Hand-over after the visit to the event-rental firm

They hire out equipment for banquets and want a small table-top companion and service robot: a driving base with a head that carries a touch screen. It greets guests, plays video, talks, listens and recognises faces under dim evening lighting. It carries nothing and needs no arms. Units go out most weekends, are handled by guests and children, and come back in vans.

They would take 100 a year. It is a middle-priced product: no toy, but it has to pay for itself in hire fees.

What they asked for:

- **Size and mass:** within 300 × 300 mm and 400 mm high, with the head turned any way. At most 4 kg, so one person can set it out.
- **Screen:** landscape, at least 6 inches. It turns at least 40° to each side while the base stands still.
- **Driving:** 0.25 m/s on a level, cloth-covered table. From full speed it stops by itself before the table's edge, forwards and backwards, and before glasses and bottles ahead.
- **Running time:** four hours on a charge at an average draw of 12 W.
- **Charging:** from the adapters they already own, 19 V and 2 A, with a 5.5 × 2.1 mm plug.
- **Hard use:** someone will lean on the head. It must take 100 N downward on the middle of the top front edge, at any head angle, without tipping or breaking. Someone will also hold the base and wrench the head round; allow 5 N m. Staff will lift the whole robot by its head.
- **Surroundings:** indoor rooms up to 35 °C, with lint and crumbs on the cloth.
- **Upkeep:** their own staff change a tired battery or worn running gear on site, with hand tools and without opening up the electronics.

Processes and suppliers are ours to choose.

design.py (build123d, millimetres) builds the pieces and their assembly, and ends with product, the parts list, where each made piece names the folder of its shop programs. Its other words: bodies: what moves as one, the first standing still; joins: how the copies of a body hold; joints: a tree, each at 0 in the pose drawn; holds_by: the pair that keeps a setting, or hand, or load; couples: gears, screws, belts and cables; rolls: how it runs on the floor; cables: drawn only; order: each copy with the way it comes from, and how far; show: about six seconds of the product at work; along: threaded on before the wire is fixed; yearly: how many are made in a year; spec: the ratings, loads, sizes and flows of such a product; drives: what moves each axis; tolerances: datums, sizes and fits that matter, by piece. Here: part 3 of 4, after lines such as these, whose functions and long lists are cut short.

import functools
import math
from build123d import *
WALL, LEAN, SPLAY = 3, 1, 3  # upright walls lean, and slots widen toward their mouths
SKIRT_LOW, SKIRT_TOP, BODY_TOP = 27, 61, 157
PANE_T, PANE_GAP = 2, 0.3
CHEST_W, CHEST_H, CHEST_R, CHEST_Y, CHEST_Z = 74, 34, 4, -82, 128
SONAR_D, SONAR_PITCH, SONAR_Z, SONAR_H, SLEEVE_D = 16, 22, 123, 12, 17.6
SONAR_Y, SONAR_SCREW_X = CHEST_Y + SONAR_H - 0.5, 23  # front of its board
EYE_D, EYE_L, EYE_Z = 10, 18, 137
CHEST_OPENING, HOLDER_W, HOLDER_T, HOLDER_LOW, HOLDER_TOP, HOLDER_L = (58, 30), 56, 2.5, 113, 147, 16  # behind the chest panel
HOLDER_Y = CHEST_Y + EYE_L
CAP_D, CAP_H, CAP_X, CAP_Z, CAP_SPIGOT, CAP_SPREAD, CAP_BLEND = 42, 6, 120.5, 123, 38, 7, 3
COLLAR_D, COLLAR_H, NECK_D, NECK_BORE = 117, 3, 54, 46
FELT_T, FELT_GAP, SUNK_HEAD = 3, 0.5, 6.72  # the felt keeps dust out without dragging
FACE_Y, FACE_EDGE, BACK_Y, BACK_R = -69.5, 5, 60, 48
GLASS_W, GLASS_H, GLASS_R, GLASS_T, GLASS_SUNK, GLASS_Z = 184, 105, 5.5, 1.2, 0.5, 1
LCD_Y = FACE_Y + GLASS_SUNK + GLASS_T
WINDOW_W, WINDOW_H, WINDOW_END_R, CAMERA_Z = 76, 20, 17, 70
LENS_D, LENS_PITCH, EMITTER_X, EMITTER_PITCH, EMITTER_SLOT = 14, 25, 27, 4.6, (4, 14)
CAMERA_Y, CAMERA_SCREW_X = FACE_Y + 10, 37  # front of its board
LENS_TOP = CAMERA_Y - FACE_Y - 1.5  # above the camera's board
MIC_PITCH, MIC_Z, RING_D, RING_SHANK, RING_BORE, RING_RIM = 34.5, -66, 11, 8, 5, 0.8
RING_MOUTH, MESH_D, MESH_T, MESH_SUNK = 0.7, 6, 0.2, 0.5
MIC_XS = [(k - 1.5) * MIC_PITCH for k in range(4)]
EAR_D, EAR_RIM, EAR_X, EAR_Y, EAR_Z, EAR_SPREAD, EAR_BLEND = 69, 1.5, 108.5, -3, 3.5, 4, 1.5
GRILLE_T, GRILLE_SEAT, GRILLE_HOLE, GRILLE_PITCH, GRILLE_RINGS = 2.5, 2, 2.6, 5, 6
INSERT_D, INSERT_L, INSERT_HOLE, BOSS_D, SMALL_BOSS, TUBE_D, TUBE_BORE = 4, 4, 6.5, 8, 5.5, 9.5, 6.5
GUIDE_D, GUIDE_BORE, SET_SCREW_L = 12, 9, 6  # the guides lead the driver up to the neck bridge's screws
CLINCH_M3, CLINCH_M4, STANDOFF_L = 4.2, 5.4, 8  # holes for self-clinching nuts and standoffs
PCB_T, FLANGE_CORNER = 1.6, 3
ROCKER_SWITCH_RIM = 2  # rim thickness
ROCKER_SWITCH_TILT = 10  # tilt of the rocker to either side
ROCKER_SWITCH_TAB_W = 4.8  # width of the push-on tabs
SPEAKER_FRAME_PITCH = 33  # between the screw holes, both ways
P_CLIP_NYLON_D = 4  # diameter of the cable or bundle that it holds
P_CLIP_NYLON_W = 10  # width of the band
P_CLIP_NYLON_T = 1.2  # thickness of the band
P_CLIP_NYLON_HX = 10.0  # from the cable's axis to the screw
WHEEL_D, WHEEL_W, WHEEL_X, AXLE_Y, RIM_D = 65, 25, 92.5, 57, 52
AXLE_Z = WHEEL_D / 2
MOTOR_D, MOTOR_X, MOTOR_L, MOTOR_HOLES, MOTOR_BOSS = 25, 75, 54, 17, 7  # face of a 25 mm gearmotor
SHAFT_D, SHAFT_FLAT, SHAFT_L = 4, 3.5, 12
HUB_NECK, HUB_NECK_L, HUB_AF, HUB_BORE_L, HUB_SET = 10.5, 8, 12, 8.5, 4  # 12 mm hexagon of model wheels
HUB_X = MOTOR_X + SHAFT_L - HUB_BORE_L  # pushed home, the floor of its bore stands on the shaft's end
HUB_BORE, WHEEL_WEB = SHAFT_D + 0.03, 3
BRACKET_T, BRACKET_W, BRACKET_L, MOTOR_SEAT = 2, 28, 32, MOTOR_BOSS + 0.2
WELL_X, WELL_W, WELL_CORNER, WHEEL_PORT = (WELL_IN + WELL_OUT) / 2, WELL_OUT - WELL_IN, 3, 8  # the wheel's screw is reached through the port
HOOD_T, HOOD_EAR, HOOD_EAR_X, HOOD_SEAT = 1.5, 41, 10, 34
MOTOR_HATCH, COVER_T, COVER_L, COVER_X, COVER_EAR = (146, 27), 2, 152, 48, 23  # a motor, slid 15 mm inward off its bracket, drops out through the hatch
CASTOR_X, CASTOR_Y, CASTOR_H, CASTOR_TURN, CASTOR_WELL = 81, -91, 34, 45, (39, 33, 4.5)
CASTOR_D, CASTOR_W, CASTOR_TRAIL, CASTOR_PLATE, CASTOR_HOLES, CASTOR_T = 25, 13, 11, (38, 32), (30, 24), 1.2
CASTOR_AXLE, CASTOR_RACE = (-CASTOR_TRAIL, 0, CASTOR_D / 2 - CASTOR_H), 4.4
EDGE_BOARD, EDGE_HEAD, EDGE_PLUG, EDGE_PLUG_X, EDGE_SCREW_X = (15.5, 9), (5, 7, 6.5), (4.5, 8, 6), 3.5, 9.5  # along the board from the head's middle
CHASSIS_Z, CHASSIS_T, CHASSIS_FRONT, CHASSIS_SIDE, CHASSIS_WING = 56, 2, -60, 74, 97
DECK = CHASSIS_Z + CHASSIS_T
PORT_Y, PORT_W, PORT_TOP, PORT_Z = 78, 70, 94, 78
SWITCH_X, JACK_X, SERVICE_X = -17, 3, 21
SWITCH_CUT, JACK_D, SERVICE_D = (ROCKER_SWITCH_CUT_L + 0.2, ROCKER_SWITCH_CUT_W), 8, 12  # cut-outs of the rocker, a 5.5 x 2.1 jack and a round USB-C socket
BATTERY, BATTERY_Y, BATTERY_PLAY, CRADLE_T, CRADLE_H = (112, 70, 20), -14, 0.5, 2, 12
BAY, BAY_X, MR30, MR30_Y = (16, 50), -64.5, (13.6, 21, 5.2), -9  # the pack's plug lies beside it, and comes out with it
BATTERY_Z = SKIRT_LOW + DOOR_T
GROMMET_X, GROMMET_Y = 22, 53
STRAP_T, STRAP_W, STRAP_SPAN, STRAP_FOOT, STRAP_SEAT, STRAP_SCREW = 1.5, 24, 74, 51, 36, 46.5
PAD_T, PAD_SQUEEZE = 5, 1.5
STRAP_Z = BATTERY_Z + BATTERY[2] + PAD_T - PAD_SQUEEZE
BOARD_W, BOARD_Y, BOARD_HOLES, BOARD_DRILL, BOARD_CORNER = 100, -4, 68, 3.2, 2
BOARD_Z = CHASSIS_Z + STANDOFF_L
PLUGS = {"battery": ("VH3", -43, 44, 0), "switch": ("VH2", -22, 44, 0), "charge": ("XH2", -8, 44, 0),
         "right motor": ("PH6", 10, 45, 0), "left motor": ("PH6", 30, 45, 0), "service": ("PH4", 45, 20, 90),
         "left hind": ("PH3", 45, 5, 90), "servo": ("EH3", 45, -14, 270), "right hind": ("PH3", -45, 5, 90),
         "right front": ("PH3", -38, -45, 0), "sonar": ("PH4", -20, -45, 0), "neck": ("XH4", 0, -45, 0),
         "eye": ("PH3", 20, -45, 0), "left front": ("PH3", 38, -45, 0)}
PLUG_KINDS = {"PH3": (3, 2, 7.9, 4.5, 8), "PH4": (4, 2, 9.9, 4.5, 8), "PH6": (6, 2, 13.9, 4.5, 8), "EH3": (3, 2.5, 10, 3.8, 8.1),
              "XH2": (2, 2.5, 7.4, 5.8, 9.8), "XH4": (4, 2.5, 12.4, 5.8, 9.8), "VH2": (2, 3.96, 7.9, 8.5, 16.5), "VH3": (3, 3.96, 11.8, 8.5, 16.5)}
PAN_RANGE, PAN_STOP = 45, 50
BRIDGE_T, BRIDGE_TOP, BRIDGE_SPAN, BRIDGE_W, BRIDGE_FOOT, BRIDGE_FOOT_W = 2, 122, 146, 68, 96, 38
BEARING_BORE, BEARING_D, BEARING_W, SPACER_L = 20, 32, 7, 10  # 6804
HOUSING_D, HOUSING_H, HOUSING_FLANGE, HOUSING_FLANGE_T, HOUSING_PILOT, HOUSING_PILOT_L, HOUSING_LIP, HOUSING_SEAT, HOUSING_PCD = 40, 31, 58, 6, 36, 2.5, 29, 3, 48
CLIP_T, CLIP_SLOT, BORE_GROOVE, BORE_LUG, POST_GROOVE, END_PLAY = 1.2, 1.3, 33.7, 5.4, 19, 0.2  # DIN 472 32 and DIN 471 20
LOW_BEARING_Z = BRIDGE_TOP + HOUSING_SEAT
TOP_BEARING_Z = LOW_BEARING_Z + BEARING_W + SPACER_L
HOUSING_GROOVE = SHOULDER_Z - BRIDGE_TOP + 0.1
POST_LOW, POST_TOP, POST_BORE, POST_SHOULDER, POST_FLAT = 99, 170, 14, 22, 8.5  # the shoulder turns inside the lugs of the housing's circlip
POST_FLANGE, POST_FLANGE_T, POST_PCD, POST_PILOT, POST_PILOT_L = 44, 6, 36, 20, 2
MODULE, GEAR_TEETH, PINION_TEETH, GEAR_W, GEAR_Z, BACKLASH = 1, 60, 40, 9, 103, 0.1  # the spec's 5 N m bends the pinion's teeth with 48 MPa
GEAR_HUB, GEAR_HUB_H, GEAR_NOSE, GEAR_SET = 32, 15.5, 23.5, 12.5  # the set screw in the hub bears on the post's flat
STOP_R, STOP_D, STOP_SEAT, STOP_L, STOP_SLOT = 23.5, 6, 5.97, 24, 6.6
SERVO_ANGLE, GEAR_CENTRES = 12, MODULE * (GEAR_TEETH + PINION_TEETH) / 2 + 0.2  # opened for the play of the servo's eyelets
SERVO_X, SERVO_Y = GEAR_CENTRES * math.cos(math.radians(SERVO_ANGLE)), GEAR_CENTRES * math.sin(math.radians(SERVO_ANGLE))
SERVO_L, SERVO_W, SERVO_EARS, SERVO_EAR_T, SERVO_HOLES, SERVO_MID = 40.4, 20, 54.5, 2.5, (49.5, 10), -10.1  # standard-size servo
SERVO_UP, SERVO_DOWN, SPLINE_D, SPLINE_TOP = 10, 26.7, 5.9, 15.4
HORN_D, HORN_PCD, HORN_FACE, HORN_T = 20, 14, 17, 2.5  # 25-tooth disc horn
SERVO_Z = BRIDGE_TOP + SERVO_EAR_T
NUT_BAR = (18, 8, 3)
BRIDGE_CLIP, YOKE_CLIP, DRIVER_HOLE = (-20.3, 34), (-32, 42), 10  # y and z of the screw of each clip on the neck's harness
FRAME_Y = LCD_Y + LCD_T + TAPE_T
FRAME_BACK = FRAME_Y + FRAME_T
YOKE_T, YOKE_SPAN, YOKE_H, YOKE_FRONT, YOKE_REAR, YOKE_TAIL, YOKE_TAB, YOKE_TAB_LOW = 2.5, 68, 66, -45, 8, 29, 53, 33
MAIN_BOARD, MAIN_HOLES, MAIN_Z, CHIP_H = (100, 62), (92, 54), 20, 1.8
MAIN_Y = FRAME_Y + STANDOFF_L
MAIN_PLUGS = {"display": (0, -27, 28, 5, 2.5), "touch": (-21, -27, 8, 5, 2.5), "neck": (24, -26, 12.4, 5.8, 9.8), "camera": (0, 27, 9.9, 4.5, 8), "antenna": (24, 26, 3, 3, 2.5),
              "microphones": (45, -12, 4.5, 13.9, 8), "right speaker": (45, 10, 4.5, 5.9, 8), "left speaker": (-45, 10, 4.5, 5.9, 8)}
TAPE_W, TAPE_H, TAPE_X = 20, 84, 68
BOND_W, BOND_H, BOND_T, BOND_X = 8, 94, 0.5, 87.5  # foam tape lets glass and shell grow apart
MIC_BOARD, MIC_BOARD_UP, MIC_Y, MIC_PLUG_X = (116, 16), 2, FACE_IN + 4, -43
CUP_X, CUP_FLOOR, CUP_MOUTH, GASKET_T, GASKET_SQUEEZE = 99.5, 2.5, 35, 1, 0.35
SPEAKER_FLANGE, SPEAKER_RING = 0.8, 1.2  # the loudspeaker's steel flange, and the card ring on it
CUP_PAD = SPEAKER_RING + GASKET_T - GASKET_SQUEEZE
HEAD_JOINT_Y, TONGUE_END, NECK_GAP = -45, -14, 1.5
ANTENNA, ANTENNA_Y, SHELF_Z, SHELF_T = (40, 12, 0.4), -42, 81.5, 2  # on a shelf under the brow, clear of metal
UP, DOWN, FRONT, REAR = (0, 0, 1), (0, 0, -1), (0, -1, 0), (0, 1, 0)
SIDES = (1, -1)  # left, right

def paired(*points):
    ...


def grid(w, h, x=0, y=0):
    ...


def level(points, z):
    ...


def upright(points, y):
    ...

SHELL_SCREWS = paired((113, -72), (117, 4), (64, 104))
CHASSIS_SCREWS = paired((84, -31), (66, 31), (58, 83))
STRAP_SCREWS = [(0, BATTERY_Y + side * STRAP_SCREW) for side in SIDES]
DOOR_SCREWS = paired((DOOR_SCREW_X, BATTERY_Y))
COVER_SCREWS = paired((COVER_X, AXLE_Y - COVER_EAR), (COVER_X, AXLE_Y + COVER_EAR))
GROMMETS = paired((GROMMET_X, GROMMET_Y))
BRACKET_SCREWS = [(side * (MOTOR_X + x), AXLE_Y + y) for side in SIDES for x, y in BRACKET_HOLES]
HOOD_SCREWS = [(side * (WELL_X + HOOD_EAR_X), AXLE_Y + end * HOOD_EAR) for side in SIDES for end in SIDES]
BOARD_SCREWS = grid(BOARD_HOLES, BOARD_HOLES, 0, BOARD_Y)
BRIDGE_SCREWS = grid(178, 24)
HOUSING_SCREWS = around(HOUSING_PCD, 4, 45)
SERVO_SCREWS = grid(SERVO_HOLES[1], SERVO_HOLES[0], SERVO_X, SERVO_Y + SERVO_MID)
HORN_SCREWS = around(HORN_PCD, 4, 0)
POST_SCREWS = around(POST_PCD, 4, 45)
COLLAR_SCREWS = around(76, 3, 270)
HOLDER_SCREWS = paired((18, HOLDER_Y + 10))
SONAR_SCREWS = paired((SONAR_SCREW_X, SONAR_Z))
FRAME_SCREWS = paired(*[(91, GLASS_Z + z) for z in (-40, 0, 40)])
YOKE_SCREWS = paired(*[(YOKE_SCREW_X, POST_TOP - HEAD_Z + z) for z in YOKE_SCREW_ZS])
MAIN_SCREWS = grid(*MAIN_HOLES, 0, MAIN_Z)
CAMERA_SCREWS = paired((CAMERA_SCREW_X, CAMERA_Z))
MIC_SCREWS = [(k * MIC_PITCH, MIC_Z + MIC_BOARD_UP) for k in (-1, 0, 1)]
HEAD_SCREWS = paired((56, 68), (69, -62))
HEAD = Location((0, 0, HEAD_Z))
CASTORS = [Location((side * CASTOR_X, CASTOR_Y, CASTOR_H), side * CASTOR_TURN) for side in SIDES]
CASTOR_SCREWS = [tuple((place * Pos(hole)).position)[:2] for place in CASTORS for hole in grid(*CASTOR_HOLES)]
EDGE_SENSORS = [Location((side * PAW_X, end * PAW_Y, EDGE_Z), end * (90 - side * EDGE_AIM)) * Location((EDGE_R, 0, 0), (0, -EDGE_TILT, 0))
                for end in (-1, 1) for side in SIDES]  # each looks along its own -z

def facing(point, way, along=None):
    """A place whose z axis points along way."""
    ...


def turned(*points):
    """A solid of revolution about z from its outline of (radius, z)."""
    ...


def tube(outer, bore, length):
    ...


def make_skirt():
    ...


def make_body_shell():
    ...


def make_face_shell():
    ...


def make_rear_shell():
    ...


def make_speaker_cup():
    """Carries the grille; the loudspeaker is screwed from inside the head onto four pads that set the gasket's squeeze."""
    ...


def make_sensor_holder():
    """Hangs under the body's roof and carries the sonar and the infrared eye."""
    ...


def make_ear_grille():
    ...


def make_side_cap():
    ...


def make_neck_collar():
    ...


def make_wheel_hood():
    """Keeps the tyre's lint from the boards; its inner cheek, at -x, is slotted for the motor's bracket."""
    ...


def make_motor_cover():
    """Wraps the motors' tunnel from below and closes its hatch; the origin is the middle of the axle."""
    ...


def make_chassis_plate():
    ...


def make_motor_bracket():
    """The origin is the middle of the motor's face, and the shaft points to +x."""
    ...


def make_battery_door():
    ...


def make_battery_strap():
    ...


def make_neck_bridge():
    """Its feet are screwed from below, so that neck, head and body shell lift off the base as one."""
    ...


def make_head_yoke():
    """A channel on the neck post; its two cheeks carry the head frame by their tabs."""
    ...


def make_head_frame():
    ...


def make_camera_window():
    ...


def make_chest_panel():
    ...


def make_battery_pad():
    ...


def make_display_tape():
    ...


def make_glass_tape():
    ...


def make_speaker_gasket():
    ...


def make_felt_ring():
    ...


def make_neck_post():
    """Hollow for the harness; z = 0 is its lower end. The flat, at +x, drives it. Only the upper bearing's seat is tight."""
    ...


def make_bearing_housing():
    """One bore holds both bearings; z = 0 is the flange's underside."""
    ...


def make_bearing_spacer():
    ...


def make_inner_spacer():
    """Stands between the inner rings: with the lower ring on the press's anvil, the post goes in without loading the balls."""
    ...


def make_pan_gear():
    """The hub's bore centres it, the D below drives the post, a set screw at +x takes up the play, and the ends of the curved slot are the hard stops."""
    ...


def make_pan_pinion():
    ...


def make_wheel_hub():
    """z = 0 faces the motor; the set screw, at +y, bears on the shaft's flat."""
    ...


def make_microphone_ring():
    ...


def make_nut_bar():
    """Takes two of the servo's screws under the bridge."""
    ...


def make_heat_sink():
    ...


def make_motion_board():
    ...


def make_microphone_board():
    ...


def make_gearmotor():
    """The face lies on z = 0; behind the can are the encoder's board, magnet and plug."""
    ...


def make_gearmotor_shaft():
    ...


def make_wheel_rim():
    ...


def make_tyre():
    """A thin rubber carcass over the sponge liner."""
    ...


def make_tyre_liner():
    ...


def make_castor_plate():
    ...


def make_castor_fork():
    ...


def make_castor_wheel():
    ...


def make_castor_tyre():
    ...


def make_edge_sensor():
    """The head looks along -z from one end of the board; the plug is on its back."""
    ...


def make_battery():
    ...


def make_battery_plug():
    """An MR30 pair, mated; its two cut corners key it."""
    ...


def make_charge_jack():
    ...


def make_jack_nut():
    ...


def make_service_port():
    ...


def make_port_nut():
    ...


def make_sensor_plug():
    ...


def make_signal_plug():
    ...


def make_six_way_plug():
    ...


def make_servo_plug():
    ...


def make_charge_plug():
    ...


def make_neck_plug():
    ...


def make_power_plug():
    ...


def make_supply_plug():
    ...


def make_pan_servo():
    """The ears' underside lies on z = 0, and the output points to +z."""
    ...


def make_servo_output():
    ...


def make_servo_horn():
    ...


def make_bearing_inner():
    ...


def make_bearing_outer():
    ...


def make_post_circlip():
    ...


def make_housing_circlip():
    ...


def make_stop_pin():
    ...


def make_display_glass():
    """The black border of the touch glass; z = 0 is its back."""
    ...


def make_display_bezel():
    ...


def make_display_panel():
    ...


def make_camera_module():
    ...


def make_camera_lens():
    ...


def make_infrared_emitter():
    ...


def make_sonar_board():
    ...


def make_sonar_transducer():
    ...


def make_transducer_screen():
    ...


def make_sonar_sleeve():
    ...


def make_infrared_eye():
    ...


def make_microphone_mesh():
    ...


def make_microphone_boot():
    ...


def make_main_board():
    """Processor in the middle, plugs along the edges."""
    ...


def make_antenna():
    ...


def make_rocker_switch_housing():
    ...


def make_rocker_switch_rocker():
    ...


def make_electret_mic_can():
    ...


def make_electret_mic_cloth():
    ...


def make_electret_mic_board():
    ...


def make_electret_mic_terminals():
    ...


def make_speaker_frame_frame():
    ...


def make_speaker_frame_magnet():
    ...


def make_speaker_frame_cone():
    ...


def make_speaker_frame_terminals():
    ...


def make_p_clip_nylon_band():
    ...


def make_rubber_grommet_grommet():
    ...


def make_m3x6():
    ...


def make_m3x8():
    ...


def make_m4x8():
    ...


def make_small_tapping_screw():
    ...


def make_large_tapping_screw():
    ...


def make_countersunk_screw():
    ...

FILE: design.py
def make_set_screw():
    with BuildPart() as screw:
        add(turned((0, -SET_SCREW_L), (1.15, -SET_SCREW_L), (1.5, 0.35 - SET_SCREW_L), (1.5, 0), (0, 0)))
        with BuildSketch():
            RegularPolygon(0.75, 6, major_radius=False)
        extrude(amount=-1.5, mode=Mode.SUBTRACT)
    return screw.part


def make_insert():
    return turned((1.5, 0), (1.5, -INSERT_L), (INSERT_D / 2, -INSERT_L), (INSERT_D / 2, 0))


def clinch_nut(d, shank, body, height):
    return turned((d / 2, -0.9), (shank / 2, -0.9), (shank / 2, 0), (body / 2, 0), (body / 2, height), (d / 2, height))


def make_m3_clinch_nut():
    return clinch_nut(3, CLINCH_M3, 6.3, 1.5)


def make_m4_clinch_nut():
    return clinch_nut(4, CLINCH_M4, 7.9, 2)


def make_standoff():
    return tube(CLINCH_M3, 3, STANDOFF_L)


# ================================================================ Assembly

def forward(x, y, z):
    """A place that faces the front, with its y axis up."""
    return facing((x, y, z), FRONT, (1, 0, 0))


def backward(x, y, z):
    return facing((x, y, z), REAR, (-1, 0, 0))


def outward(side, x, y=AXLE_Y, z=AXLE_Z):
    """A place on the left or right that faces out, with its y axis up."""
    return facing((side * x, y, z), (side, 0, 0), (0, side, 0))


def plugs_of(kind):
    return [Location((x, BOARD_Y + y, BOARD_Z + PCB_T), turn) for k, x, y, turn in PLUGS.values() if k == kind]


GEAR = Location((0, 0, GEAR_Z), 90)  # the post's flat and the set screw face the rear
SERVO = facing((SERVO_X, SERVO_Y, SERVO_Z), DOWN, (0, 1, 0))
PINION = Location((SERVO_X, SERVO_Y, GEAR_Z), SERVO_ANGLE + 180 + 180 / PINION_TEETH)  # a gap faces the gear's tooth
HORN = PINION * facing((0, 0, SERVO_Z - GEAR_Z), DOWN, (1, 0, 0))
FORKS = [place * Rot(0, 0, -side * 90) for place, side in zip(CASTORS, SIDES)]
CASTOR_WHEELS = [fork * facing(CASTOR_AXLE, REAR) for fork in FORKS]
SWITCH = backward(SWITCH_X, PORT_Y, PORT_Z)
ROCKER = SWITCH * Pos(0, 0, ROCKER_SWITCH_RIM / 2)  # its pivot; it stands switched on
CAPSULES = [HEAD * forward(x, MIC_Y, MIC_Z) for x in MIC_XS]
CAMERA = HEAD * forward(0, CAMERA_Y, CAMERA_Z)
MAIN = HEAD * backward(0, MAIN_Y, MAIN_Z)
CUPS = [HEAD * outward(side, CUP_X, EAR_Y, EAR_Z) for side in SIDES]
SPEAKERS = [cup * Pos(0, 0, -CUP_FLOOR - CUP_PAD - SPEAKER_FLANGE) for cup in CUPS]
CLIP_SEATS = [facing((-BRIDGE_SPAN / 2 - BRIDGE_T, BRIDGE_CLIP[0], DECK + BRIDGE_CLIP[1]), (-1, 0, 0), UP),
              facing((-YOKE_SPAN / 2, YOKE_CLIP[0], POST_TOP + YOKE_CLIP[1]), (1, 0, 0), FRONT)]
CLIPS = [seat * Pos(-P_CLIP_NYLON_HX, 0) for seat in CLIP_SEATS]
MIC_PLUG = HEAD * backward(MIC_PLUG_X, MIC_Y + PCB_T, MIC_Z + MIC_BOARD_UP) * Rot(0, 0, 90)

if __name__ == "__main__":
    m3x6, m3x8, m4x8, insert, standoff = make_m3x6(), make_m3x8(), make_m4x8(), make_insert(), make_standoff()
    small_screw, large_screw, set_screw = make_small_tapping_screw(), make_large_tapping_screw(), make_set_screw()
    m3_nut, m4_nut = make_m3_clinch_nut(), make_m4_clinch_nut()

    def each(piece, places):
        return [place * piece for place in places]

    def pointing(piece, points, way, within=Location()):
        """Copies at the points, heads toward way."""
        return [within * facing(p, way) * piece for p in points]

    assembly = Compound(children=[
        Location((0, 0, 0)) * make_skirt(),  # Skirt-1
        *pointing(insert, level(CHASSIS_SCREWS, CHASSIS_Z) + level(STRAP_SCREWS, STRAP_SEAT), UP),  # Skirt insert
        *pointing(insert, level(CASTOR_SCREWS, CASTOR_H), DOWN),  # Castor insert
        *each(make_castor_plate(), CASTORS),  # Castor plate
        *each(make_castor_fork(), FORKS),  # Castor fork
        *each(make_castor_wheel(), CASTOR_WHEELS),  # Castor wheel
        *each(make_castor_tyre(), CASTOR_WHEELS),  # Castor tyre
        *pointing(m3x6, level(CASTOR_SCREWS, CASTOR_H - CASTOR_T), DOWN),  # Castor screw
        *each(make_edge_sensor(), EDGE_SENSORS),  # Edge sensor
        *each(small_screw, [place * Pos(EDGE_SCREW_X, 0, PCB_T) for place in EDGE_SENSORS]),  # Edge sensor screw
        Location((0, BATTERY_Y, BATTERY_Z)) * make_battery(),  # Battery-1
        Location((BAY_X, MR30_Y, BATTERY_Z)) * make_battery_plug(),  # Battery plug-1
        Location((0, BATTERY_Y, SKIRT_LOW)) * make_battery_door(),  # Battery door-1
        *pointing(insert, level(DOOR_SCREWS, BATTERY_Z), DOWN),  # Door insert
        *pointing(m3x6, level(DOOR_SCREWS, SKIRT_LOW), DOWN),  # Door screw
        Location((0, AXLE_Y, AXLE_Z)) * make_motor_cover(),  # Motor cover-1
        *pointing(insert, level(COVER_SCREWS, SKIRT_LOW), DOWN),  # Cover insert
        *pointing(m3x6, level(COVER_SCREWS, SKIRT_LOW - COVER_T), DOWN),  # Cover screw
        Location((0, BATTERY_Y, STRAP_Z - PAD_T)) * make_battery_pad(),  # Battery pad-1
        Location((0, BATTERY_Y, STRAP_SEAT)) * make_battery_strap(),  # Battery strap-1
        *pointing(m3x6, level(STRAP_SCREWS, STRAP_SEAT + STRAP_T), UP),  # Strap screw

        Location((0, 0, CHASSIS_Z)) * make_chassis_plate(),  # Chassis plate-1
        *pointing(standoff, level(BOARD_SCREWS, CHASSIS_Z), UP),  # Chassis standoff
        *pointing(make_rubber_grommet_grommet(), level(GROMMETS, DECK), UP),  # Grommet
        *pointing(m3x6, level(CHASSIS_SCREWS, DECK), UP),  # Chassis screw
        SWITCH * make_rocker_switch_housing(),  # Main switch-1
        ROCKER * Rot(0, 2 * ROCKER_SWITCH_TILT, 0) * Pos(0, 0, -ROCKER_SWITCH_RIM / 2) * make_rocker_switch_rocker(),  # Switch rocker-1
        backward(JACK_X, PORT_Y, PORT_Z) * make_charge_jack(),  # Charge jack-1
        forward(JACK_X, PORT_Y - CHASSIS_T, PORT_Z) * make_jack_nut(),  # Jack nut-1
        backward(SERVICE_X, PORT_Y, PORT_Z) * make_service_port(),  # Service port-1
        forward(SERVICE_X, PORT_Y - CHASSIS_T, PORT_Z) * make_port_nut(),  # Port nut-1
        *each(make_motor_bracket(), [Location((side * MOTOR_X, AXLE_Y, AXLE_Z), 90 - side * 90) for side in SIDES]),  # Motor bracket
        *pointing(m3_nut, level(BRACKET_SCREWS, CHASSIS_Z - BRACKET_T), DOWN),  # Bracket nut
        *pointing(m3x6, level(BRACKET_SCREWS, DECK), UP),  # Bracket screw, thread lock
        *each(make_gearmotor(), [outward(side, MOTOR_X) for side in SIDES]),  # Gearmotor
        *each(make_gearmotor_shaft(), [outward(side, MOTOR_X) for side in SIDES]),  # Gearmotor shaft
        *each(m3x6, [outward(side, MOTOR_X + BRACKET_T, AXLE_Y + end * MOTOR_HOLES / 2) for side in SIDES for end in SIDES]),  # Motor screw, thread lock
        *each(make_wheel_hub(), [outward(side, HUB_X) for side in SIDES]),  # Wheel hub
        *pointing(set_screw, level(paired((HUB_X + HUB_SET, AXLE_Y)), AXLE_Z + SHAFT_FLAT - SHAFT_D / 2 + SET_SCREW_L), UP),  # Hub set screw, thread lock
        *each(make_wheel_rim(), [outward(side, WHEEL_X) for side in SIDES]),  # Wheel rim
        *each(make_tyre(), [outward(side, WHEEL_X) for side in SIDES]),  # Tyre
        *each(make_tyre_liner(), [outward(side, WHEEL_X) for side in SIDES]),  # Tyre liner
        *each(m3x8, [outward(side, WHEEL_X + WHEEL_WEB) for side in SIDES]),  # Wheel screw, thread lock
        *each(make_wheel_hood(), [Location((side * WELL_X, AXLE_Y, AXLE_Z), 90 - side * 90) for side in SIDES]),  # Wheel hood
        *pointing(small_screw, level(HOOD_SCREWS, HOOD_SEAT + 2), UP),  # Hood screw
        Location((0, BOARD_Y, BOARD_Z)) * make_motion_board(),  # Motion board-1
        *each(make_supply_plug(), plugs_of("VH3")),  # Supply plug
        *each(make_power_plug(), plugs_of("VH2")),  # Power plug
        *each(make_six_way_plug(), plugs_of("PH6")),  # Motor plug
        *each(make_signal_plug(), plugs_of("PH4")),  # Signal plug
        *each(make_sensor_plug(), plugs_of("PH3")),  # Sensor plug
        *each(make_servo_plug(), plugs_of("EH3")),  # Servo plug
        *each(make_charge_plug(), plugs_of("XH2")),  # Charge plug
        *each(make_neck_plug(), plugs_of("XH4")),  # Neck plug
        *pointing(m3x6, level(BOARD_SCREWS, BOARD_Z + PCB_T), UP),  # Motion board screw

        Location((0, 0, DECK)) * make_neck_bridge(),  # Neck bridge-1
        *pointing(m4_nut, level(BRIDGE_SCREWS, DECK + BRIDGE_T), UP),  # Bridge nut
        *pointing(m4x8, level(BRIDGE_SCREWS, CHASSIS_Z), DOWN),  # Bridge screw, thread lock
        Location((0, 0, BRIDGE_TOP)) * make_bearing_housing(),  # Bearing housing-1
        Location((-STOP_R, 0, BRIDGE_TOP + HOUSING_FLANGE_T - STOP_L)) * make_stop_pin(),  # Stop pin-1
        *pointing(m3x6, level(HOUSING_SCREWS, BRIDGE_TOP - BRIDGE_T), DOWN),  # Housing screw, thread lock
        *each(make_bearing_outer(), [Pos(0, 0, LOW_BEARING_Z), Pos(0, 0, TOP_BEARING_Z)]),  # Neck bearing outer
        *each(make_bearing_inner(), [Pos(0, 0, LOW_BEARING_Z), Pos(0, 0, TOP_BEARING_Z)]),  # Neck bearing inner
        Location((0, 0, LOW_BEARING_Z + BEARING_W)) * make_bearing_spacer(),  # Bearing spacer-1
        Location((0, 0, LOW_BEARING_Z + BEARING_W)) * make_inner_spacer(),  # Inner spacer-1
        Location((0, 0, BRIDGE_TOP + HOUSING_GROOVE)) * make_housing_circlip(),  # Housing circlip-1
        GEAR * Pos(0, 0, POST_LOW - GEAR_Z) * make_neck_post(),  # Neck post-1
        GEAR * make_pan_gear(),  # Pan gear-1
        GEAR * facing((POST_FLAT + SET_SCREW_L, 0, GEAR_SET), (1, 0, 0)) * set_screw,  # Gear set screw, thread lock-1
        GEAR * Location((0, 0, -CLIP_T), 90) * make_post_circlip(),  # Post circlip-1
        SERVO * make_pan_servo(),  # Pan servo-1
        SERVO * make_servo_output(),  # Servo output-1

        *each(make_nut_bar(), [Pos(SERVO_X, SERVO_Y + SERVO_MID + end * SERVO_HOLES[0] / 2, BRIDGE_TOP - BRIDGE_T) for end in SIDES]),  # Nut bar
        *pointing(m3x8, level(SERVO_SCREWS, SERVO_Z), UP),  # Servo screw, thread lock
        HORN * make_servo_horn(),  # Servo horn-1
        HORN * Pos(0, 0, HORN_FACE) * m3x6,  # Horn screw, thread lock-1
        PINION * make_pan_pinion(),  # Pan pinion-1
        *pointing(m3x8, level(HORN_SCREWS, 0), DOWN, PINION),  # Pinion screw, thread lock

        Location((0, 0, 0)) * make_body_shell(),  # Body shell-1
        *pointing(insert, level(SHELL_SCREWS, SKIRT_TOP), DOWN),  # Body insert
        *pointing(insert, level(COLLAR_SCREWS, BODY_TOP), UP),  # Collar insert
        *pointing(m3x8, level(SHELL_SCREWS, SKIRT_TOP - WALL), DOWN),  # Body screw
        Location((0, 0, 0)) * make_sensor_holder(),  # Sensor holder-1
        *pointing(large_screw, level(HOLDER_SCREWS, HOLDER_TOP - HOLDER_T), DOWN),  # Holder screw
        forward(0, SONAR_Y, SONAR_Z) * make_sonar_board(),  # Sonar board-1
        *pointing(make_sonar_transducer(), upright(paired((SONAR_PITCH / 2, SONAR_Z)), SONAR_Y), FRONT),  # Sonar transducer
        *pointing(make_transducer_screen(), upright(paired((SONAR_PITCH / 2, SONAR_Z)), SONAR_Y - SONAR_H + 3), FRONT),  # Transducer screen
        *pointing(make_sonar_sleeve(), upright(paired((SONAR_PITCH / 2, SONAR_Z)), SONAR_Y), FRONT),  # Sonar sleeve
        *pointing(small_screw, upright(SONAR_SCREWS, SONAR_Y), FRONT),  # Sonar screw
        forward(0, HOLDER_Y, EYE_Z) * make_infrared_eye(),  # Infrared eye-1
        forward(0, CHEST_Y + PANE_T, CHEST_Z) * make_chest_panel(),  # Chest panel-1
        *each(make_side_cap(), [outward(side, CAP_X, 0, CAP_Z) for side in SIDES]),  # Side cap
        Location((0, 0, BODY_TOP)) * make_neck_collar(),  # Neck collar-1
        Location((0, 0, POST_TOP - FELT_GAP - FELT_T)) * make_felt_ring(),  # Felt ring-1
        *pointing(make_countersunk_screw(), level(COLLAR_SCREWS, BODY_TOP + COLLAR_H), UP),  # Collar screw

        HEAD * make_face_shell(),  # Face shell-1
        *pointing(insert, upright(FRAME_SCREWS, FRAME_Y) + upright(HEAD_SCREWS, HEAD_JOINT_Y), REAR, HEAD),  # Face insert
        *each(make_glass_tape(), [HEAD * backward(side * BOND_X, LCD_Y, GLASS_Z) for side in SIDES]),  # Glass tape
        HEAD * forward(0, LCD_Y, GLASS_Z) * make_display_glass(),  # Display glass-1
        HEAD * forward(0, LCD_Y, GLASS_Z) * make_display_bezel(),  # Display bezel-1
        HEAD * forward(0, LCD_Y, GLASS_Z) * make_display_panel(),  # Display panel-1
        HEAD * forward(0, FACE_Y + PANE_T, CAMERA_Z) * make_camera_window(),  # Camera window-1
        CAMERA * make_camera_module(),  # Camera module-1
        *pointing(make_camera_lens(), level(paired((LENS_PITCH / 2, 0)), LENS_TOP - 1.5), UP, CAMERA),  # Camera lens
        *pointing(make_infrared_emitter(), level(paired(*[(EMITTER_X, k * EMITTER_PITCH) for k in (-1, 0, 1)]), LENS_TOP - 1), UP, CAMERA),  # Infrared emitter
        *pointing(small_screw, upright(CAMERA_SCREWS, CAMERA_Y + PCB_T), REAR, HEAD),  # Camera screw
        *pointing(make_microphone_ring(), [(x, FACE_Y, MIC_Z) for x in MIC_XS], FRONT, HEAD),  # Microphone ring
        *pointing(make_microphone_mesh(), [(x, FACE_Y + MESH_SUNK, MIC_Z) for x in MIC_XS], FRONT, HEAD),  # Microphone mesh
        HEAD * forward(0, MIC_Y + PCB_T, MIC_Z + MIC_BOARD_UP) * make_microphone_board(),  # Microphone board-1
        *each(make_electret_mic_can(), CAPSULES),  # Microphone
        *each(make_electret_mic_cloth(), CAPSULES),  # Microphone cloth
        *each(make_electret_mic_board(), CAPSULES),  # Microphone back
        *each(make_electret_mic_terminals(), CAPSULES),  # Microphone terminals
        *each(make_microphone_boot(), CAPSULES),  # Microphone boot
        MIC_PLUG * make_six_way_plug(),  # Microphone plug-1
        *pointing(small_screw, upright(MIC_SCREWS, MIC_Y + PCB_T), REAR, HEAD),  # Microphone board screw
        HEAD * Pos(0, ANTENNA_Y, SHELF_Z) * make_antenna(),  # Antenna-1
        *each(make_display_tape(), [HEAD * forward(side * TAPE_X, FRAME_Y, GLASS_Z) for side in SIDES]),  # Display tape
        HEAD * forward(0, FRAME_BACK, 0) * make_head_frame(),  # Head frame-1
        *pointing(m3_nut, upright(YOKE_SCREWS, FRAME_Y), FRONT, HEAD),  # Frame nut
        *pointing(standoff, upright(MAIN_SCREWS, FRAME_Y), REAR, HEAD),  # Frame standoff
        *pointing(m3x6, upright(FRAME_SCREWS, FRAME_BACK), REAR, HEAD),  # Frame screw
        MAIN * make_main_board(),  # Main board-1
        MAIN * Location((0, 0, PCB_T + CHIP_H), (90, 0, 0)) * make_heat_sink(),  # Heat sink-1
        *pointing(m3x6, upright(MAIN_SCREWS, MAIN_Y + PCB_T), REAR, HEAD),  # Main board screw
        Location((0, 0, POST_TOP)) * make_head_yoke(),  # Head yoke-1
        *pointing(m3x6, upright(YOKE_SCREWS, FRAME_BACK + YOKE_T), REAR, HEAD),  # Yoke screw, thread lock
        *pointing(m3x8, level(POST_SCREWS, POST_TOP + YOKE_T), UP),  # Post screw, thread lock
        *each(make_p_clip_nylon_band(), CLIPS),  # Cable clip
        *each(m4_nut, [seat * facing((0, 0, -sheet), DOWN) for seat, sheet in zip(CLIP_SEATS, (BRIDGE_T, YOKE_T))]),  # Clip nut
        *each(m4x8, [seat * Pos(0, 0, 2 * P_CLIP_NYLON_T + 0.2) for seat in CLIP_SEATS]),  # Clip screw

        HEAD * make_rear_shell(),  # Rear shell-1
        *each(make_speaker_cup(), CUPS),  # Speaker cup
        *each(make_speaker_gasket(), [cup * Pos(0, 0, -CUP_FLOOR - GASKET_T) for cup in CUPS]),  # Speaker gasket
        *each(make_speaker_frame_frame(), SPEAKERS),  # Speaker frame
        *each(make_speaker_frame_magnet(), SPEAKERS),  # Speaker magnet
        *each(make_speaker_frame_cone(), SPEAKERS),  # Speaker cone
        *each(make_speaker_frame_terminals(), SPEAKERS),  # Speaker terminals
        *each(large_screw, [place * facing((x, y, 0), DOWN) for place in SPEAKERS for x, y in grid(SPEAKER_FRAME_PITCH, SPEAKER_FRAME_PITCH)]),  # Speaker screw
        *each(make_ear_grille(), [HEAD * outward(side, EAR_X - GRILLE_SEAT, EAR_Y, EAR_Z) for side in SIDES]),  # Ear grille
        *pointing(m3x8, upright(HEAD_SCREWS, HEAD_JOINT_Y + WALL), REAR, HEAD),  # Head screw
    ])


# ================================================================ Product

def all_of(name, count):
    return [f"{name}-{k}" for k in range(1, count + 1)]


def put(copies, way=UP, travel=30):
    return {"put": [copies] if isinstance(copies, str) else copies, "from": way, "travel": travel}


def group(name, first, *steps):
    return {"group": name, "steps": [{"put": [first] if isinstance(first, str) else first}, *steps]}


def joined(copies, to, how):
    return [[copy, to, how] for copy in copies]


def made(folder, material, finish):
    return {"folder": folder, "material": material, "finish": finish}


def unit(name, material, finish, grams, **more):
    return {"bought": name, "material": material, "finish": finish, "grams": grams, **more}


def thread(d, pitch, start, end, male=False):
    return {"male": male, "d": d, "pitch": pitch, "from": start, "to": end}


def tapped(points, deep):
    return [thread(3, 0.5, p, (p[0], p[1], p[2] - deep)) for p in points]


def drive_unit(k, side):
    out = (side, 0, 0)
    return group(f"drive {k}", f"Motor bracket-{k}", put(all_of("Bracket nut", 4 * k)[-4:], DOWN), put([f"Gearmotor-{k}", f"Gearmotor shaft-{k}"], (-side, 0, 0), 80),
                 put(all_of("Motor screw, thread lock", 2 * k)[-2:], out), put(f"Wheel hub-{k}", out), put(f"Hub set screw, thread lock-{k}"))


def wheel(k, side):
    """Goes up into its well and in onto the hub; its screw follows through the port in the skirt."""
    return [{"put": [f"Wheel rim-{k}", f"Tyre-{k}", f"Tyre liner-{k}"], "path": [(side * (WHEEL_W / 2 + 0.5), 0, 0), (0, 0, -WHEEL_D)]},
            put(f"Wheel screw, thread lock-{k}", (side, 0, 0), 50)]


def castor(k):
    return [f"Castor {part}-{k}" for part in ("plate", "fork", "wheel", "tyre")]


def capsule(k):
    return [f"Microphone{part}-{k}" for part in ("", " cloth", " back", " terminals")]


def speaker(k):
    return [f"Speaker {part}-{k}" for part in ("frame", "magnet", "cone", "terminals")]


def speaker_unit(k, side):
    inward = (-side, 0, 0)
    return group(f"speaker {k}", f"Speaker cup-{k}", put(f"Speaker gasket-{k}", inward), put(speaker(k), inward), put(all_of("Speaker screw", 4 * k)[-4:], inward))


def cable(d, colour, *way, body="base"):
    return {"d": d, "finish": f"{colour} plastic", "through": [[body, *point] if len(point) == 2 else list(point) for point in way]}


def leads(d, first, rest, *way, colours=("red", "black"), body="base"):
    """Leads side by side along one way, first apart at its start and rest apart from there on."""
    return [cable(d, colour, *[(tuple(Vector(point) + Vector(rest if k else first) * ((len(colours) - 1) / 2 - n)), heading) for k, (point, heading) in enumerate(way)], body=body)
            for n, colour in enumerate(colours)]


def into(name):
    """The end of a lead, in its plug on the motion board."""
    kind, x, y, _ = PLUGS[name]
    return (x, BOARD_Y + y, BOARD_Z + PCB_T + PLUG_KINDS[kind][-1]), DOWN


def onto(name):
    """The end of a lead, in its plug on the main board."""
    x, y, *_, height = MAIN_PLUGS[name]
    return tuple((MAIN * Pos(x, y, PCB_T + height)).position), FRONT


def from_edge_sensor(k):
    plug = EDGE_SENSORS[k] * Pos(EDGE_PLUG_X, 0, PCB_T + EDGE_PLUG[2])
    return tuple(plug.position), tuple(plug.z_axis.direction)


def through_clip(k, way):
    middle = (CLIPS[k] * Pos(0, 0, P_CLIP_NYLON_T + P_CLIP_NYLON_D / 2)).position
    return [(tuple(middle + Vector(way) * end * P_CLIP_NYLON_W / 2), way) for end in (-1, 1)]


def travel(distance):
    """The robot drives ahead, and its castor wheels roll along."""
    turn = round(math.degrees(2 * distance / CASTOR_D))
    return {"roll": distance, "left castor wheel": turn, "right castor wheel": turn}


WHITE, BLUE = "#f3f1ef paint", "#1f4699 paint"
PRINTED, SHEET_ALUMINIUM, BAR_ALUMINIUM = "PA12", "aluminium 5052-H32", "aluminium 6061-T6"
GEARMOTOR = "gear motor 25 mm, 12 V, 1:60, 100 rpm, 0.25 N m, stall 0.8 N m at 1.3 A, Hall encoder of 7 pulses, suppression capacitors"
WHEEL, CASTOR = "robot wheel 65 x 25, soft rubber tyre with sponge liner on a nylon rim, 12 mm hexagon", "swivel castor, top plate 38 x 32, 25 x 13 polyurethane, 10 kg"
SERVO_UNIT = "serial bus servo standard 55 g, metal gears, 1 N m, 5 V, absolute magnetic encoder over 360 degrees, torque limit, stall and temperature cut-off"
DISPLAY, CAMERA_UNIT = "7 inch IPS touch display 1024 x 600, 3.3 V 2 W", "two-lens USB camera, colour and infrared, 76 degrees, 6 emitters, 5 V 1.2 W"
SONAR, SPEAKER = "ultrasonic range sensor 40 kHz, 20 to 3000 mm, 3.3 V", "full-range loudspeaker 40 x 40 x 18, 4 ohm, 3 W"
ROCKER_UNIT, CAPSULE = "rectangular rocker switch 21 x 15, cut-out 19.2 x 13, 1-pole, 10 A", "electret microphone capsule 6 x 2.7, pins, -42 dB"
SCREWS = {"ISO7045 M3x6": ("Castor", "Door", "Cover", "Strap", "Chassis", "Bracket", "Motor", "Motion board", "Housing", "Horn", "Frame", "Main board", "Yoke"),
          "ISO7045 M3x8": ("Wheel", "Servo", "Pinion", "Body", "Post", "Head"), "ISO7045 M4x8": ("Bridge", "Clip"), "ISO10642 M3x8": ("Collar",), "ISO4026 M3x6": ("Hub set", "Gear set"),
          "TAPPING 2.2x6.5": ("Edge sensor", "Hood", "Sonar", "Camera", "Microphone board"), "TAPPING 2.9x9.5": ("Speaker", "Holder")}
LOCKED = ("Bracket", "Motor", "Hub set", "Wheel", "Bridge", "Housing", "Gear set", "Servo", "Horn", "Pinion", "Post", "Yoke")  # screws in metal that the drives turn or shake

BOARD_PLUGS = ["Supply plug-1", "Power plug-1", *all_of("Motor plug", 2), *all_of("Signal plug", 2), *all_of("Sensor plug", 5), "Servo plug-1", "Charge plug-1", "Neck plug-1"]
CAMERA_PARTS = ["Camera module-1", *all_of("Camera lens", 2), *all_of("Infrared emitter", 6)]
SONAR_PARTS = ["Sonar board-1", *all_of("Sonar transducer", 2), *all_of("Transducer screen", 2)]
DISPLAY_PARTS = ["Display glass-1", "Display bezel-1", "Display panel-1"]
HEAD_PARTS = ["Neck post-1", "Pan gear-1", "Gear set screw, thread lock-1", "Post circlip-1", *all_of("Neck bearing inner", 2), "Inner spacer-1", "Face shell-1", *all_of("Face insert", 10),
              *all_of("Glass tape", 2), *DISPLAY_PARTS, "Camera window-1", *CAMERA_PARTS, *all_of("Camera screw", 2),
              *all_of("Microphone ring", 4), *all_of("Microphone mesh", 4), "Microphone board-1", *capsule(1), *capsule(2), *capsule(3), *capsule(4),
              *all_of("Microphone boot", 4), "Microphone plug-1", *all_of("Microphone board screw", 3), *all_of("Display tape", 2), "Head frame-1", *all_of("Frame nut", 4),
              *all_of("Frame standoff", 4), *all_of("Frame screw", 6), "Main board-1", "Heat sink-1", *all_of("Main board screw", 4), "Head yoke-1", *all_of("Yoke screw, thread lock", 4),
              *all_of("Post screw, thread lock", 4), "Rear shell-1", *all_of("Speaker cup", 2), *all_of("Speaker gasket", 2), *speaker(1), *speaker(2), *all_of("Speaker screw", 8),
              *all_of("Ear grille", 2), "Antenna-1", *all_of("Head screw", 4), "Cable clip-2", "Clip nut-2", "Clip screw-2"]
HANDS = ((1, "left", 1), (2, "right", -1))
PACK_LEADS = ("red", "black", "white")  # plus, minus, thermistor

product = {
    "name": "Tablet-head service robot",
    "yearly": 100,  # a small series, too few for moulds: the shells are sintered, filled and painted
    "pieces": {
        "Skirt": made("skirt", PRINTED, BLUE),
        "Body shell": made("body_shell", PRINTED, WHITE),
        "Face shell": made("face_shell", PRINTED, WHITE),
        "Rear shell": made("rear_shell", PRINTED, WHITE),
        "Neck collar": made("neck_collar", PRINTED, WHITE),
        "Ear grille": made("ear_grille", PRINTED, BLUE),
        "Side cap": made("side_cap", PRINTED, BLUE),
        "Motor cover": made("motor_cover", PRINTED, BLUE),
        "Wheel hood": made("wheel_hood", PRINTED, "light grey plastic"),
        "Speaker cup": made("speaker_cup", PRINTED, "dark grey plastic"),
        "Sensor holder": made("sensor_holder", PRINTED, "dark grey plastic"),
        "Chassis plate": made("chassis_plate", SHEET_ALUMINIUM, "aluminium"),
        "Battery strap": made("battery_strap", SHEET_ALUMINIUM, "aluminium"),
        "Battery door": made("battery_door", SHEET_ALUMINIUM, "aluminium"),
        "Head frame": made("head_frame", SHEET_ALUMINIUM, "aluminium"),
        "Head yoke": made("head_yoke", SHEET_ALUMINIUM, "aluminium"),
        "Motor bracket": made("motor_bracket", "steel DC01", "zinc steel"),
        "Neck bridge": made("neck_bridge", "structural steel S355", "zinc steel"),
        "Nut bar": made("nut_bar", "mild steel S235", "zinc steel") | {"threads": tapped(level(paired((SERVO_HOLES[1] / 2, 0)), 0), NUT_BAR[2])},
        "Camera window": made("camera_window", "acrylic", "#1b1b1f plastic"),
        "Chest panel": made("chest_panel", "acrylic", "#1b1b1f plastic"),
        "Battery pad": made("battery_pad", "foam", "black foam"),
        "Display tape": made("display_tape", "foam", "black foam"),
        "Glass tape": made("glass_tape", "foam", "black foam"),
        "Speaker gasket": made("speaker_gasket", "foam", "black foam"),
        "Felt ring": made("felt_ring", "felt", "grey felt"),
        "Neck post": made("neck_post", BAR_ALUMINIUM, "aluminium") | {"threads": tapped(level(POST_SCREWS, POST_TOP - POST_LOW), POST_FLANGE_T)},
        "Bearing housing": made("bearing_housing", BAR_ALUMINIUM, "aluminium"),
        "Bearing spacer": made("bearing_spacer", BAR_ALUMINIUM, "aluminium"),
        "Inner spacer": made("inner_spacer", BAR_ALUMINIUM, "aluminium"),
        "Microphone ring": made("microphone_ring", BAR_ALUMINIUM, "aluminium"),
        "Pan gear": made("pan_gear", BAR_ALUMINIUM, "aluminium"),
        "Pan pinion": made("pan_pinion", "acetal (POM)", "black plastic"),
        "Wheel hub": made("wheel_hub", "brass C360", "brass"),
        "Heat sink": made("heat_sink", "aluminium 6063-T6", "black aluminium"),
        "Motion board": made("motion_board", "FR4", "green"),
        "Microphone board": made("microphone_board", "FR4", "green"),

        "Gearmotor": unit(GEARMOTOR, "steel", "zinc steel", 100, threads=tapped(level(paired((MOTOR_HOLES / 2, 0)), 0), 5)),
        "Gearmotor shaft": unit(GEARMOTOR, "steel", "steel", 2),
        "Wheel rim": unit(WHEEL, "PA6", "light grey plastic", 16),
        "Tyre": unit(WHEEL, "rubber", "black rubber", 16),
        "Tyre liner": unit(WHEEL, "foam", "grey foam", 2),
        "Castor plate": unit(CASTOR, "steel", "zinc steel", 16),
        "Castor fork": unit(CASTOR, "steel", "zinc steel", 11),
        "Castor wheel": unit(CASTOR, "steel", "zinc steel", 6),
        "Castor tyre": unit(CASTOR, "rubber", "#2a2624 rubber", 3),
        "Pan servo": unit(SERVO_UNIT, "PA6-GF30", "black plastic", 54),
        "Servo output": unit(SERVO_UNIT, "brass", "brass", 1, threads=tapped([(0, 0, SPLINE_TOP)], 5.2)),
        "Servo horn": unit("25-tooth spline disc horn 20 mm, 4 x M3", "aluminium", "aluminium", 3, threads=tapped(level(HORN_SCREWS, HORN_FACE), HORN_T)),
        "Neck bearing inner": {"bought": "BEARING 6804"},
        "Neck bearing outer": {"bought": "BEARING 6804"},
        "Post circlip": unit("shaft circlip DIN 471 20 x 1.2, groove 19 x 1.3", "spring steel", "blackened steel", 1.3, flexible=True),
        "Housing circlip": unit("bore circlip DIN 472 32 x 1.2, groove 33.7 x 1.3", "spring steel", "blackened steel", 2.3, flexible=True),
        "Stop pin": {"bought": "ISO2338 6x24"},
        "Battery": unit("lithium-ion battery pack 3S2P 18650, 11.1 V 5.2 Ah 58 Wh, with protection and thermistor", "cells in PVC sleeve", "#3a7fd0 plastic", 300),
        "Battery plug": unit("MR30 plug and socket, 3-way, 15 A", "PA6", "yellow plastic", 3),
        "Main switch": unit(ROCKER_UNIT, "pa66", "black plastic", 3),
        "Switch rocker": unit(ROCKER_UNIT, "pa66", "black plastic", 1),
        "Charge jack": unit("DC panel socket 5.5 x 2.1, M8, 24 V 3 A", "brass", "nickel", 4, threads=[thread(JACK_D, 0.75, (0, 0, 0), (0, 0, -8), True)]),
        "Jack nut": unit("panel nut M8 x 0.75", "brass", "nickel", 0.6, threads=[thread(JACK_D, 0.75, (0, 0, 0), (0, 0, 2))]),
        "Service port": unit("USB-C panel socket with serial bridge, M12", "PC", "black plastic", 5, threads=[thread(SERVICE_D, 1, (0, 0, 0), (0, 0, -10), True)]),
        "Port nut": unit("panel nut M12 x 1", "brass", "nickel", 1, threads=[thread(SERVICE_D, 1, (0, 0, 0), (0, 0, 2.5))]),
        "Grommet": unit("rubber grommet for a 20 mm hole, 20 x 15, 2 mm panel", "rubber", "black rubber", 1.99, flexible=True),
        "Cable clip": unit("nylon P-clip 4 mm, 10 wide, M4, black", "pa6", "black plastic", 0.55, flexible=True),
        "Supply plug": unit("JST VH plug and header, 3-way, 10 A", "PA6", "white plastic", 2),
        "Power plug": unit("JST VH plug and header, 2-way, 10 A", "PA6", "white plastic", 1.5),
        "Motor plug": unit("JST PH plug and header, 6-way, 2 A", "PA6", "white plastic", 0.6),
        "Microphone plug": unit("JST PH plug and header, 6-way, 2 A", "PA6", "white plastic", 0.6),
        "Signal plug": unit("JST PH plug and header, 4-way, 2 A", "PA6", "white plastic", 0.4),
        "Sensor plug": unit("JST PH plug and header, 3-way, 2 A", "PA6", "white plastic", 0.3),
        "Servo plug": unit("JST EH plug and header, 3-way, 3 A", "PA6", "white plastic", 0.4),
        "Charge plug": unit("JST XH plug and header, 2-way, 3 A", "PA6", "white plastic", 0.4),
        "Neck plug": unit("JST XH plug and header, 4-way, 3 A", "PA6", "white plastic", 0.8),
        "Edge sensor": unit("infrared time-of-flight edge sensor, 10 to 150 mm, beam 18 degrees, 100 Hz, 3.3 V", "FR4", "#20357a plastic", 2),
        "Sonar board": unit(SONAR, "FR4", "#20357a plastic", 4),
        "Sonar transducer": unit(SONAR, "aluminium", "aluminium", 2),
        "Transducer screen": unit(SONAR, "steel mesh", "#3b3735 paint", 0.2),
        "Sonar sleeve": unit("silicone sleeve for a 16 mm transducer", "silicone", "black rubber", 0.5),
        "Infrared eye": unit("infrared presence sensor 10 mm, 3.3 V", "PC", "black plastic", 2),
        "Display glass": unit(DISPLAY, "glass", "#17171c plastic", 58),
        "Display bezel": unit(DISPLAY, "PC", "#c9ccd2 plastic", 0.6),
        "Display panel": unit(DISPLAY, "glass", "#3b7fd4 plastic", 150),
        "Camera module": unit(CAMERA_UNIT, "FR4", "black plastic", 16),
        "Camera lens": unit(CAMERA_UNIT, "glass", "#14101f plastic", 0.3),
        "Infrared emitter": unit(CAMERA_UNIT, "epoxy", "chrome", 0.05),
        "Microphone": unit(CAPSULE, "aluminium", "aluminium", 0.16),
        "Microphone cloth": unit(CAPSULE, "polyester cloth", "black", 0.001),
        "Microphone back": unit(CAPSULE, "glass epoxy board", "green", 0.09),
        "Microphone terminals": unit(CAPSULE, "tinned copper", "tin", 0.008),
        "Microphone mesh": unit("acoustic mesh disc 6 mm, self-adhesive", "polyester cloth", "black", 0.003),
        "Microphone boot": unit("silicone boot for a 6 mm microphone", "silicone", "black rubber", 0.2),
        "Main board": unit("ARM single-board computer 100 x 62, Android, Wi-Fi, 4 microphone inputs, 2 x 3 W amplifier, 12 V 5 W", "FR4", "green", 60),
        "Antenna": unit("flexible 2.4 and 5 GHz antenna 40 x 12, self-adhesive", "polyimide", "black plastic", 1),
        "Speaker frame": unit(SPEAKER, "zinc steel", "zinc steel", 27),
        "Speaker magnet": unit(SPEAKER, "hard ferrite", "black ferrite", 16),
        "Speaker cone": unit(SPEAKER, "paper", "black paper", 0.8, flexible=True),
        "Speaker terminals": unit(SPEAKER, "tinned brass on fibre board", "tin", 0.38),
        **{f"{name} screw" + ", thread lock" * (name in LOCKED): {"bought": size} for size, uses in SCREWS.items() for name in uses},
        **{f"{name} insert": {"bought": "INSERT M3x4"} for name in ("Skirt", "Castor", "Door", "Cover", "Body", "Collar", "Face")},
        **{f"{name} standoff": {"bought": "STANDOFF M3x8"} for name in ("Chassis", "Frame")},
        **{f"{name} nut": {"bought": f"CLINCH {size}"} for name, size in (("Bridge", "M4"), ("Clip", "M4"), ("Frame", "M3"), ("Bracket", "M3"))},
    },
    "bodies": {
        "base": ["Skirt-1"],
        "head": HEAD_PARTS,
        "rocker": ["Switch rocker-1"],
        "pinion": ["Servo output-1", "Servo horn-1", "Horn screw, thread lock-1", "Pan pinion-1", *all_of("Pinion screw, thread lock", 4)],
        **{f"{hand} wheel": [f"{part}-{k}" for part in ("Gearmotor shaft", "Wheel hub", "Hub set screw, thread lock", "Wheel rim", "Tyre", "Tyre liner", "Wheel screw, thread lock")] for k, hand, _ in HANDS},
        **{f"{hand} castor fork": [f"Castor fork-{k}"] for k, hand, _ in HANDS},
        **{f"{hand} castor wheel": [f"Castor wheel-{k}", f"Castor tyre-{k}"] for k, hand, _ in HANDS},
    },
    "joins": [
        # the knurled inserts are melted in with a hot tip
        *joined(all_of("Skirt insert", 8) + all_of("Castor insert", 8) + all_of("Door insert", 2) + all_of("Cover insert", 4), "Skirt-1", "press"),
        *joined(all_of("Body insert", 6) + all_of("Collar insert", 3), "Body shell-1", "press"),
        *joined(all_of("Face insert", 10), "Face shell-1", "press"),
        *joined(all_of("Chassis standoff", 4), "Chassis plate-1", "press"),
        *joined(all_of("Frame nut", 4) + all_of("Frame standoff", 4), "Head frame-1", "press"),
        *[[nut, f"Motor bracket-{k}", "press"] for k in (1, 2) for nut in all_of("Bracket nut", 4 * k)[-4:]],
        *joined(["Clip nut-1", *all_of("Bridge nut", 4)], "Neck bridge-1", "press"),
        ["Clip nut-2", "Head yoke-1", "press"],
        ["Stop pin-1", "Bearing housing-1", "press"],
        # the outer rings and the upper inner ring are push fits, held by shoulders and circlips; the lower inner ring slides on
        *joined(all_of("Neck bearing outer", 2), "Bearing housing-1", "press"),
        ["Neck bearing inner-2", "Neck post-1", "press"],
        # sleeves and boots are stretched on by hand
        *[[f"Sonar sleeve-{k}", f"Sonar transducer-{k}", "press"] for k in (1, 2)],
        *[[f"Microphone boot-{k}", f"Microphone-{k}", "press"] for k in (1, 2, 3, 4)],
        *joined(["Main switch-1", *all_of("Grommet", 2)], "Chassis plate-1", "snap"),
        # each plug is drawn as one with its header: only the header is soldered, and the plug pulls out of it
        *joined(BOARD_PLUGS, "Motion board-1", "solder"),
        *joined([*all_of("Microphone terminals", 4), "Microphone plug-1"], "Microphone board-1", "solder"),
        *joined(["Chest panel-1", *all_of("Side cap", 2)], "Body shell-1", "glue"),
        ["Infrared eye-1", "Sensor holder-1", "glue"],
        *joined(["Camera window-1", "Antenna-1", *all_of("Glass tape", 2), *all_of("Microphone ring", 4)], "Face shell-1", "glue"),
        *[[f"Microphone mesh-{k}", f"Microphone ring-{k}", "glue"] for k in (1, 2, 3, 4)],
        *joined(all_of("Glass tape", 2), "Display glass-1", "glue"),
        *joined(all_of("Speaker cup", 2), "Rear shell-1", "glue"),
        *[[f"Ear grille-{k}", f"Speaker cup-{k}", "glue"] for k in (1, 2)],
        *joined(all_of("Display tape", 2), "Head frame-1", "glue"),
        *joined(all_of("Display tape", 2), "Display panel-1", "glue"),
        *joined(CAMERA_PARTS[1:], "Camera module-1", "glue"),  # the camera is sold whole, its lenses cemented and its emitters soldered
        *[[f"Microphone cloth-{k}", f"Microphone-{k}", "glue"] for k in (1, 2, 3, 4)],
        ["Heat sink-1", "Main board-1", "glue"],
        ["Battery pad-1", "Battery strap-1", "glue"],
        ["Battery plug-1", "Battery door-1", "rests"],
        ["Felt ring-1", "Neck collar-1", "glue"],
    ],
    "joints": [
        # the controller keeps the pan within its range; the stop pin meets the end of its slot only at PAN_STOP
        {"name": "pan", "type": "hinge", "on": "base", "moves": "head", "at": (0, 0, TOP_BEARING_Z), "axis": UP, "range": [-PAN_RANGE, PAN_RANGE]},
        {"name": "pinion", "type": "hinge", "on": "base", "moves": "pinion", "at": (SERVO_X, SERVO_Y, GEAR_Z), "axis": UP},
        *[{"name": f"{hand} wheel", "type": "hinge", "on": "base", "moves": f"{hand} wheel", "at": (side * WHEEL_X, AXLE_Y, AXLE_Z), "axis": (1, 0, 0)} for _, hand, side in HANDS],
        *[{"name": f"{hand} castor swivel", "type": "hinge", "on": "base", "moves": f"{hand} castor fork", "at": tuple(CASTORS[k - 1].position), "axis": UP} for k, hand, _ in HANDS],
        *[{"name": f"{hand} castor wheel", "type": "hinge", "on": f"{hand} castor fork", "moves": f"{hand} castor wheel", "at": tuple(CASTOR_WHEELS[k - 1].position),
           "axis": tuple(CASTOR_WHEELS[k - 1].z_axis.direction)} for k, hand, _ in HANDS],
        {"name": "main switch", "type": "hinge", "on": "base", "moves": "rocker", "at": tuple(ROCKER.position), "axis": UP, "range": [-2 * ROCKER_SWITCH_TILT, 0],
         "holds_by": ["Main switch-1", "Switch rocker-1"]},
    ],
    "couples": [{"follows": "pinion", "drive": "pan", "ratio": -GEAR_TEETH / PINION_TEETH, "between": ["Pan pinion-1", "Pan gear-1"]}],
    "drives": [
        # At every start and after every overload the servo feels for both hard stops at low torque and takes the middle, so horn and gears go on at any tooth.
        # It reports angle and load, and lets go of a head that is held or pushed for more than a second.
        {"joint": "pan", "by": ["Pan servo-1", "Servo output-1"], "rated": 0.3, "peak": 1.2, "speed": 45, "brake": False},
        # this is the wheels' speed on a level table; at their rated torque they run about a quarter slower
        # the controller holds them to it on a full pack, and to 0.2 m/s for the first 100 mm ahead after reversing or switching on
        *[{"joint": f"{hand} wheel", "by": [f"Gearmotor-{k}", f"Gearmotor shaft-{k}"], "rated": 0.2, "peak": 0.7, "speed": 528, "brake": False} for k, hand, _ in HANDS],
    ],
    "rolls": {"along": FRONT, "wheels": [[f"{hand} wheel", f"Tyre-{k}"] for k, hand, _ in HANDS]},
    # Rails
    #   battery, 9 to 12.6 V, on its MR30 plug with the thermistor's lead, then a 6.3 A fuse in a holder
    #   jack, for a 19 V, 2 A adapter (any up to 24 V does no harm): its own 3 A fuse, a series diode and a suppressor, then an LT3652 charger
    #     behind a blocking diode of its own, 2 A up to 12.55 V, with a timer and the pack's thermistor
    #   VM, behind the main switch, which cuts all drives: both wheel bridges, 1.4 A each, and 5 V, 2 A, for the pan servo alone
    #   12 V, 1.5 A, for the head's 14.2 W: a 3 A fuse, the controller's load switch and a step-up converter, straight from the battery;
    #     when the main switch opens or the pack falls to 9.6 V, the controller has the computer shut down, and then drops this rail and itself
    #   5 V, 1 A, by diodes from VM, the load switch or the jack, and 3.3 V, 0.3 A, from it: controller, inertial sensor, encoders and sensors
    # Users, each on the plug of its name
    #   left and right gearmotor: a DRV8871 each; winding and encoder share a six-core lead
    #   pan servo: one-wire serial bus, both ways; sonar, infrared eye and four edge sensors: inputs; service port: serial line
    #   main board: 12 V and a serial line through the neck post
    #   display, touch, camera, two speakers and antenna: the main board; microphones: the same, on six cores (supply, ground, four signals)
    # The leads of sonar, eye, servo, neck and speakers lie in service loops, so that the shells come off before they are unplugged.
    # Those of the motors rise in loops above the board, so that a motor can be lowered out of the skirt and unplugged there.
    "cables": [
        *leads(2, (0, 0, -4), (4, 0, 0), ((-BATTERY[0] / 2, -36, BATTERY_Z + BATTERY[2] / 2), (-1, 1, 0)), ((BAY_X, MR30_Y - MR30[1] / 2, BATTERY_Z + MR30[2] / 2), REAR), colours=PACK_LEADS),
        *leads(2, (4, 0, 0), (4, 0, 0), ((BAY_X, MR30_Y + MR30[1] / 2, BATTERY_Z + MR30[2] / 2), REAR), ((-63, 15, 46), (0.4, 0.7, 0.6)), ((-48, 29, 49), (1, 0.8, 0)),
               ((-29, 42, 48), (0.6, 0.8, 0.1)), ((-GROMMET_X, GROMMET_Y - 2, DECK), UP), ((-37, 59, 84), UP), ((-41, 50, 94), FRONT), into("battery"), colours=PACK_LEADS),
        *leads(2, (7, 0, 0), (4, 0, 0), ((SWITCH_X - 3.5, PORT_Y - 17, PORT_Z + ROCKER_SWITCH_TAB_W / 2), UP), ((-21, 50, 94), FRONT), into("switch")),
        *leads(1.6, (-4, 0, 0), (-2.5, 0, 0), ((JACK_X, 66.5, PORT_Z + 2.6), UP), ((-2.5, 53, 95), (-0.4, -1, 0)), into("charge")),
        cable(2.6, "black", ((SERVICE_X, PORT_Y - 16, PORT_Z), FRONT), ((21, 44, 86), (0, -1, 0.6)), ((34, 25, 88), (1, -1, -0.2)), into("service")),
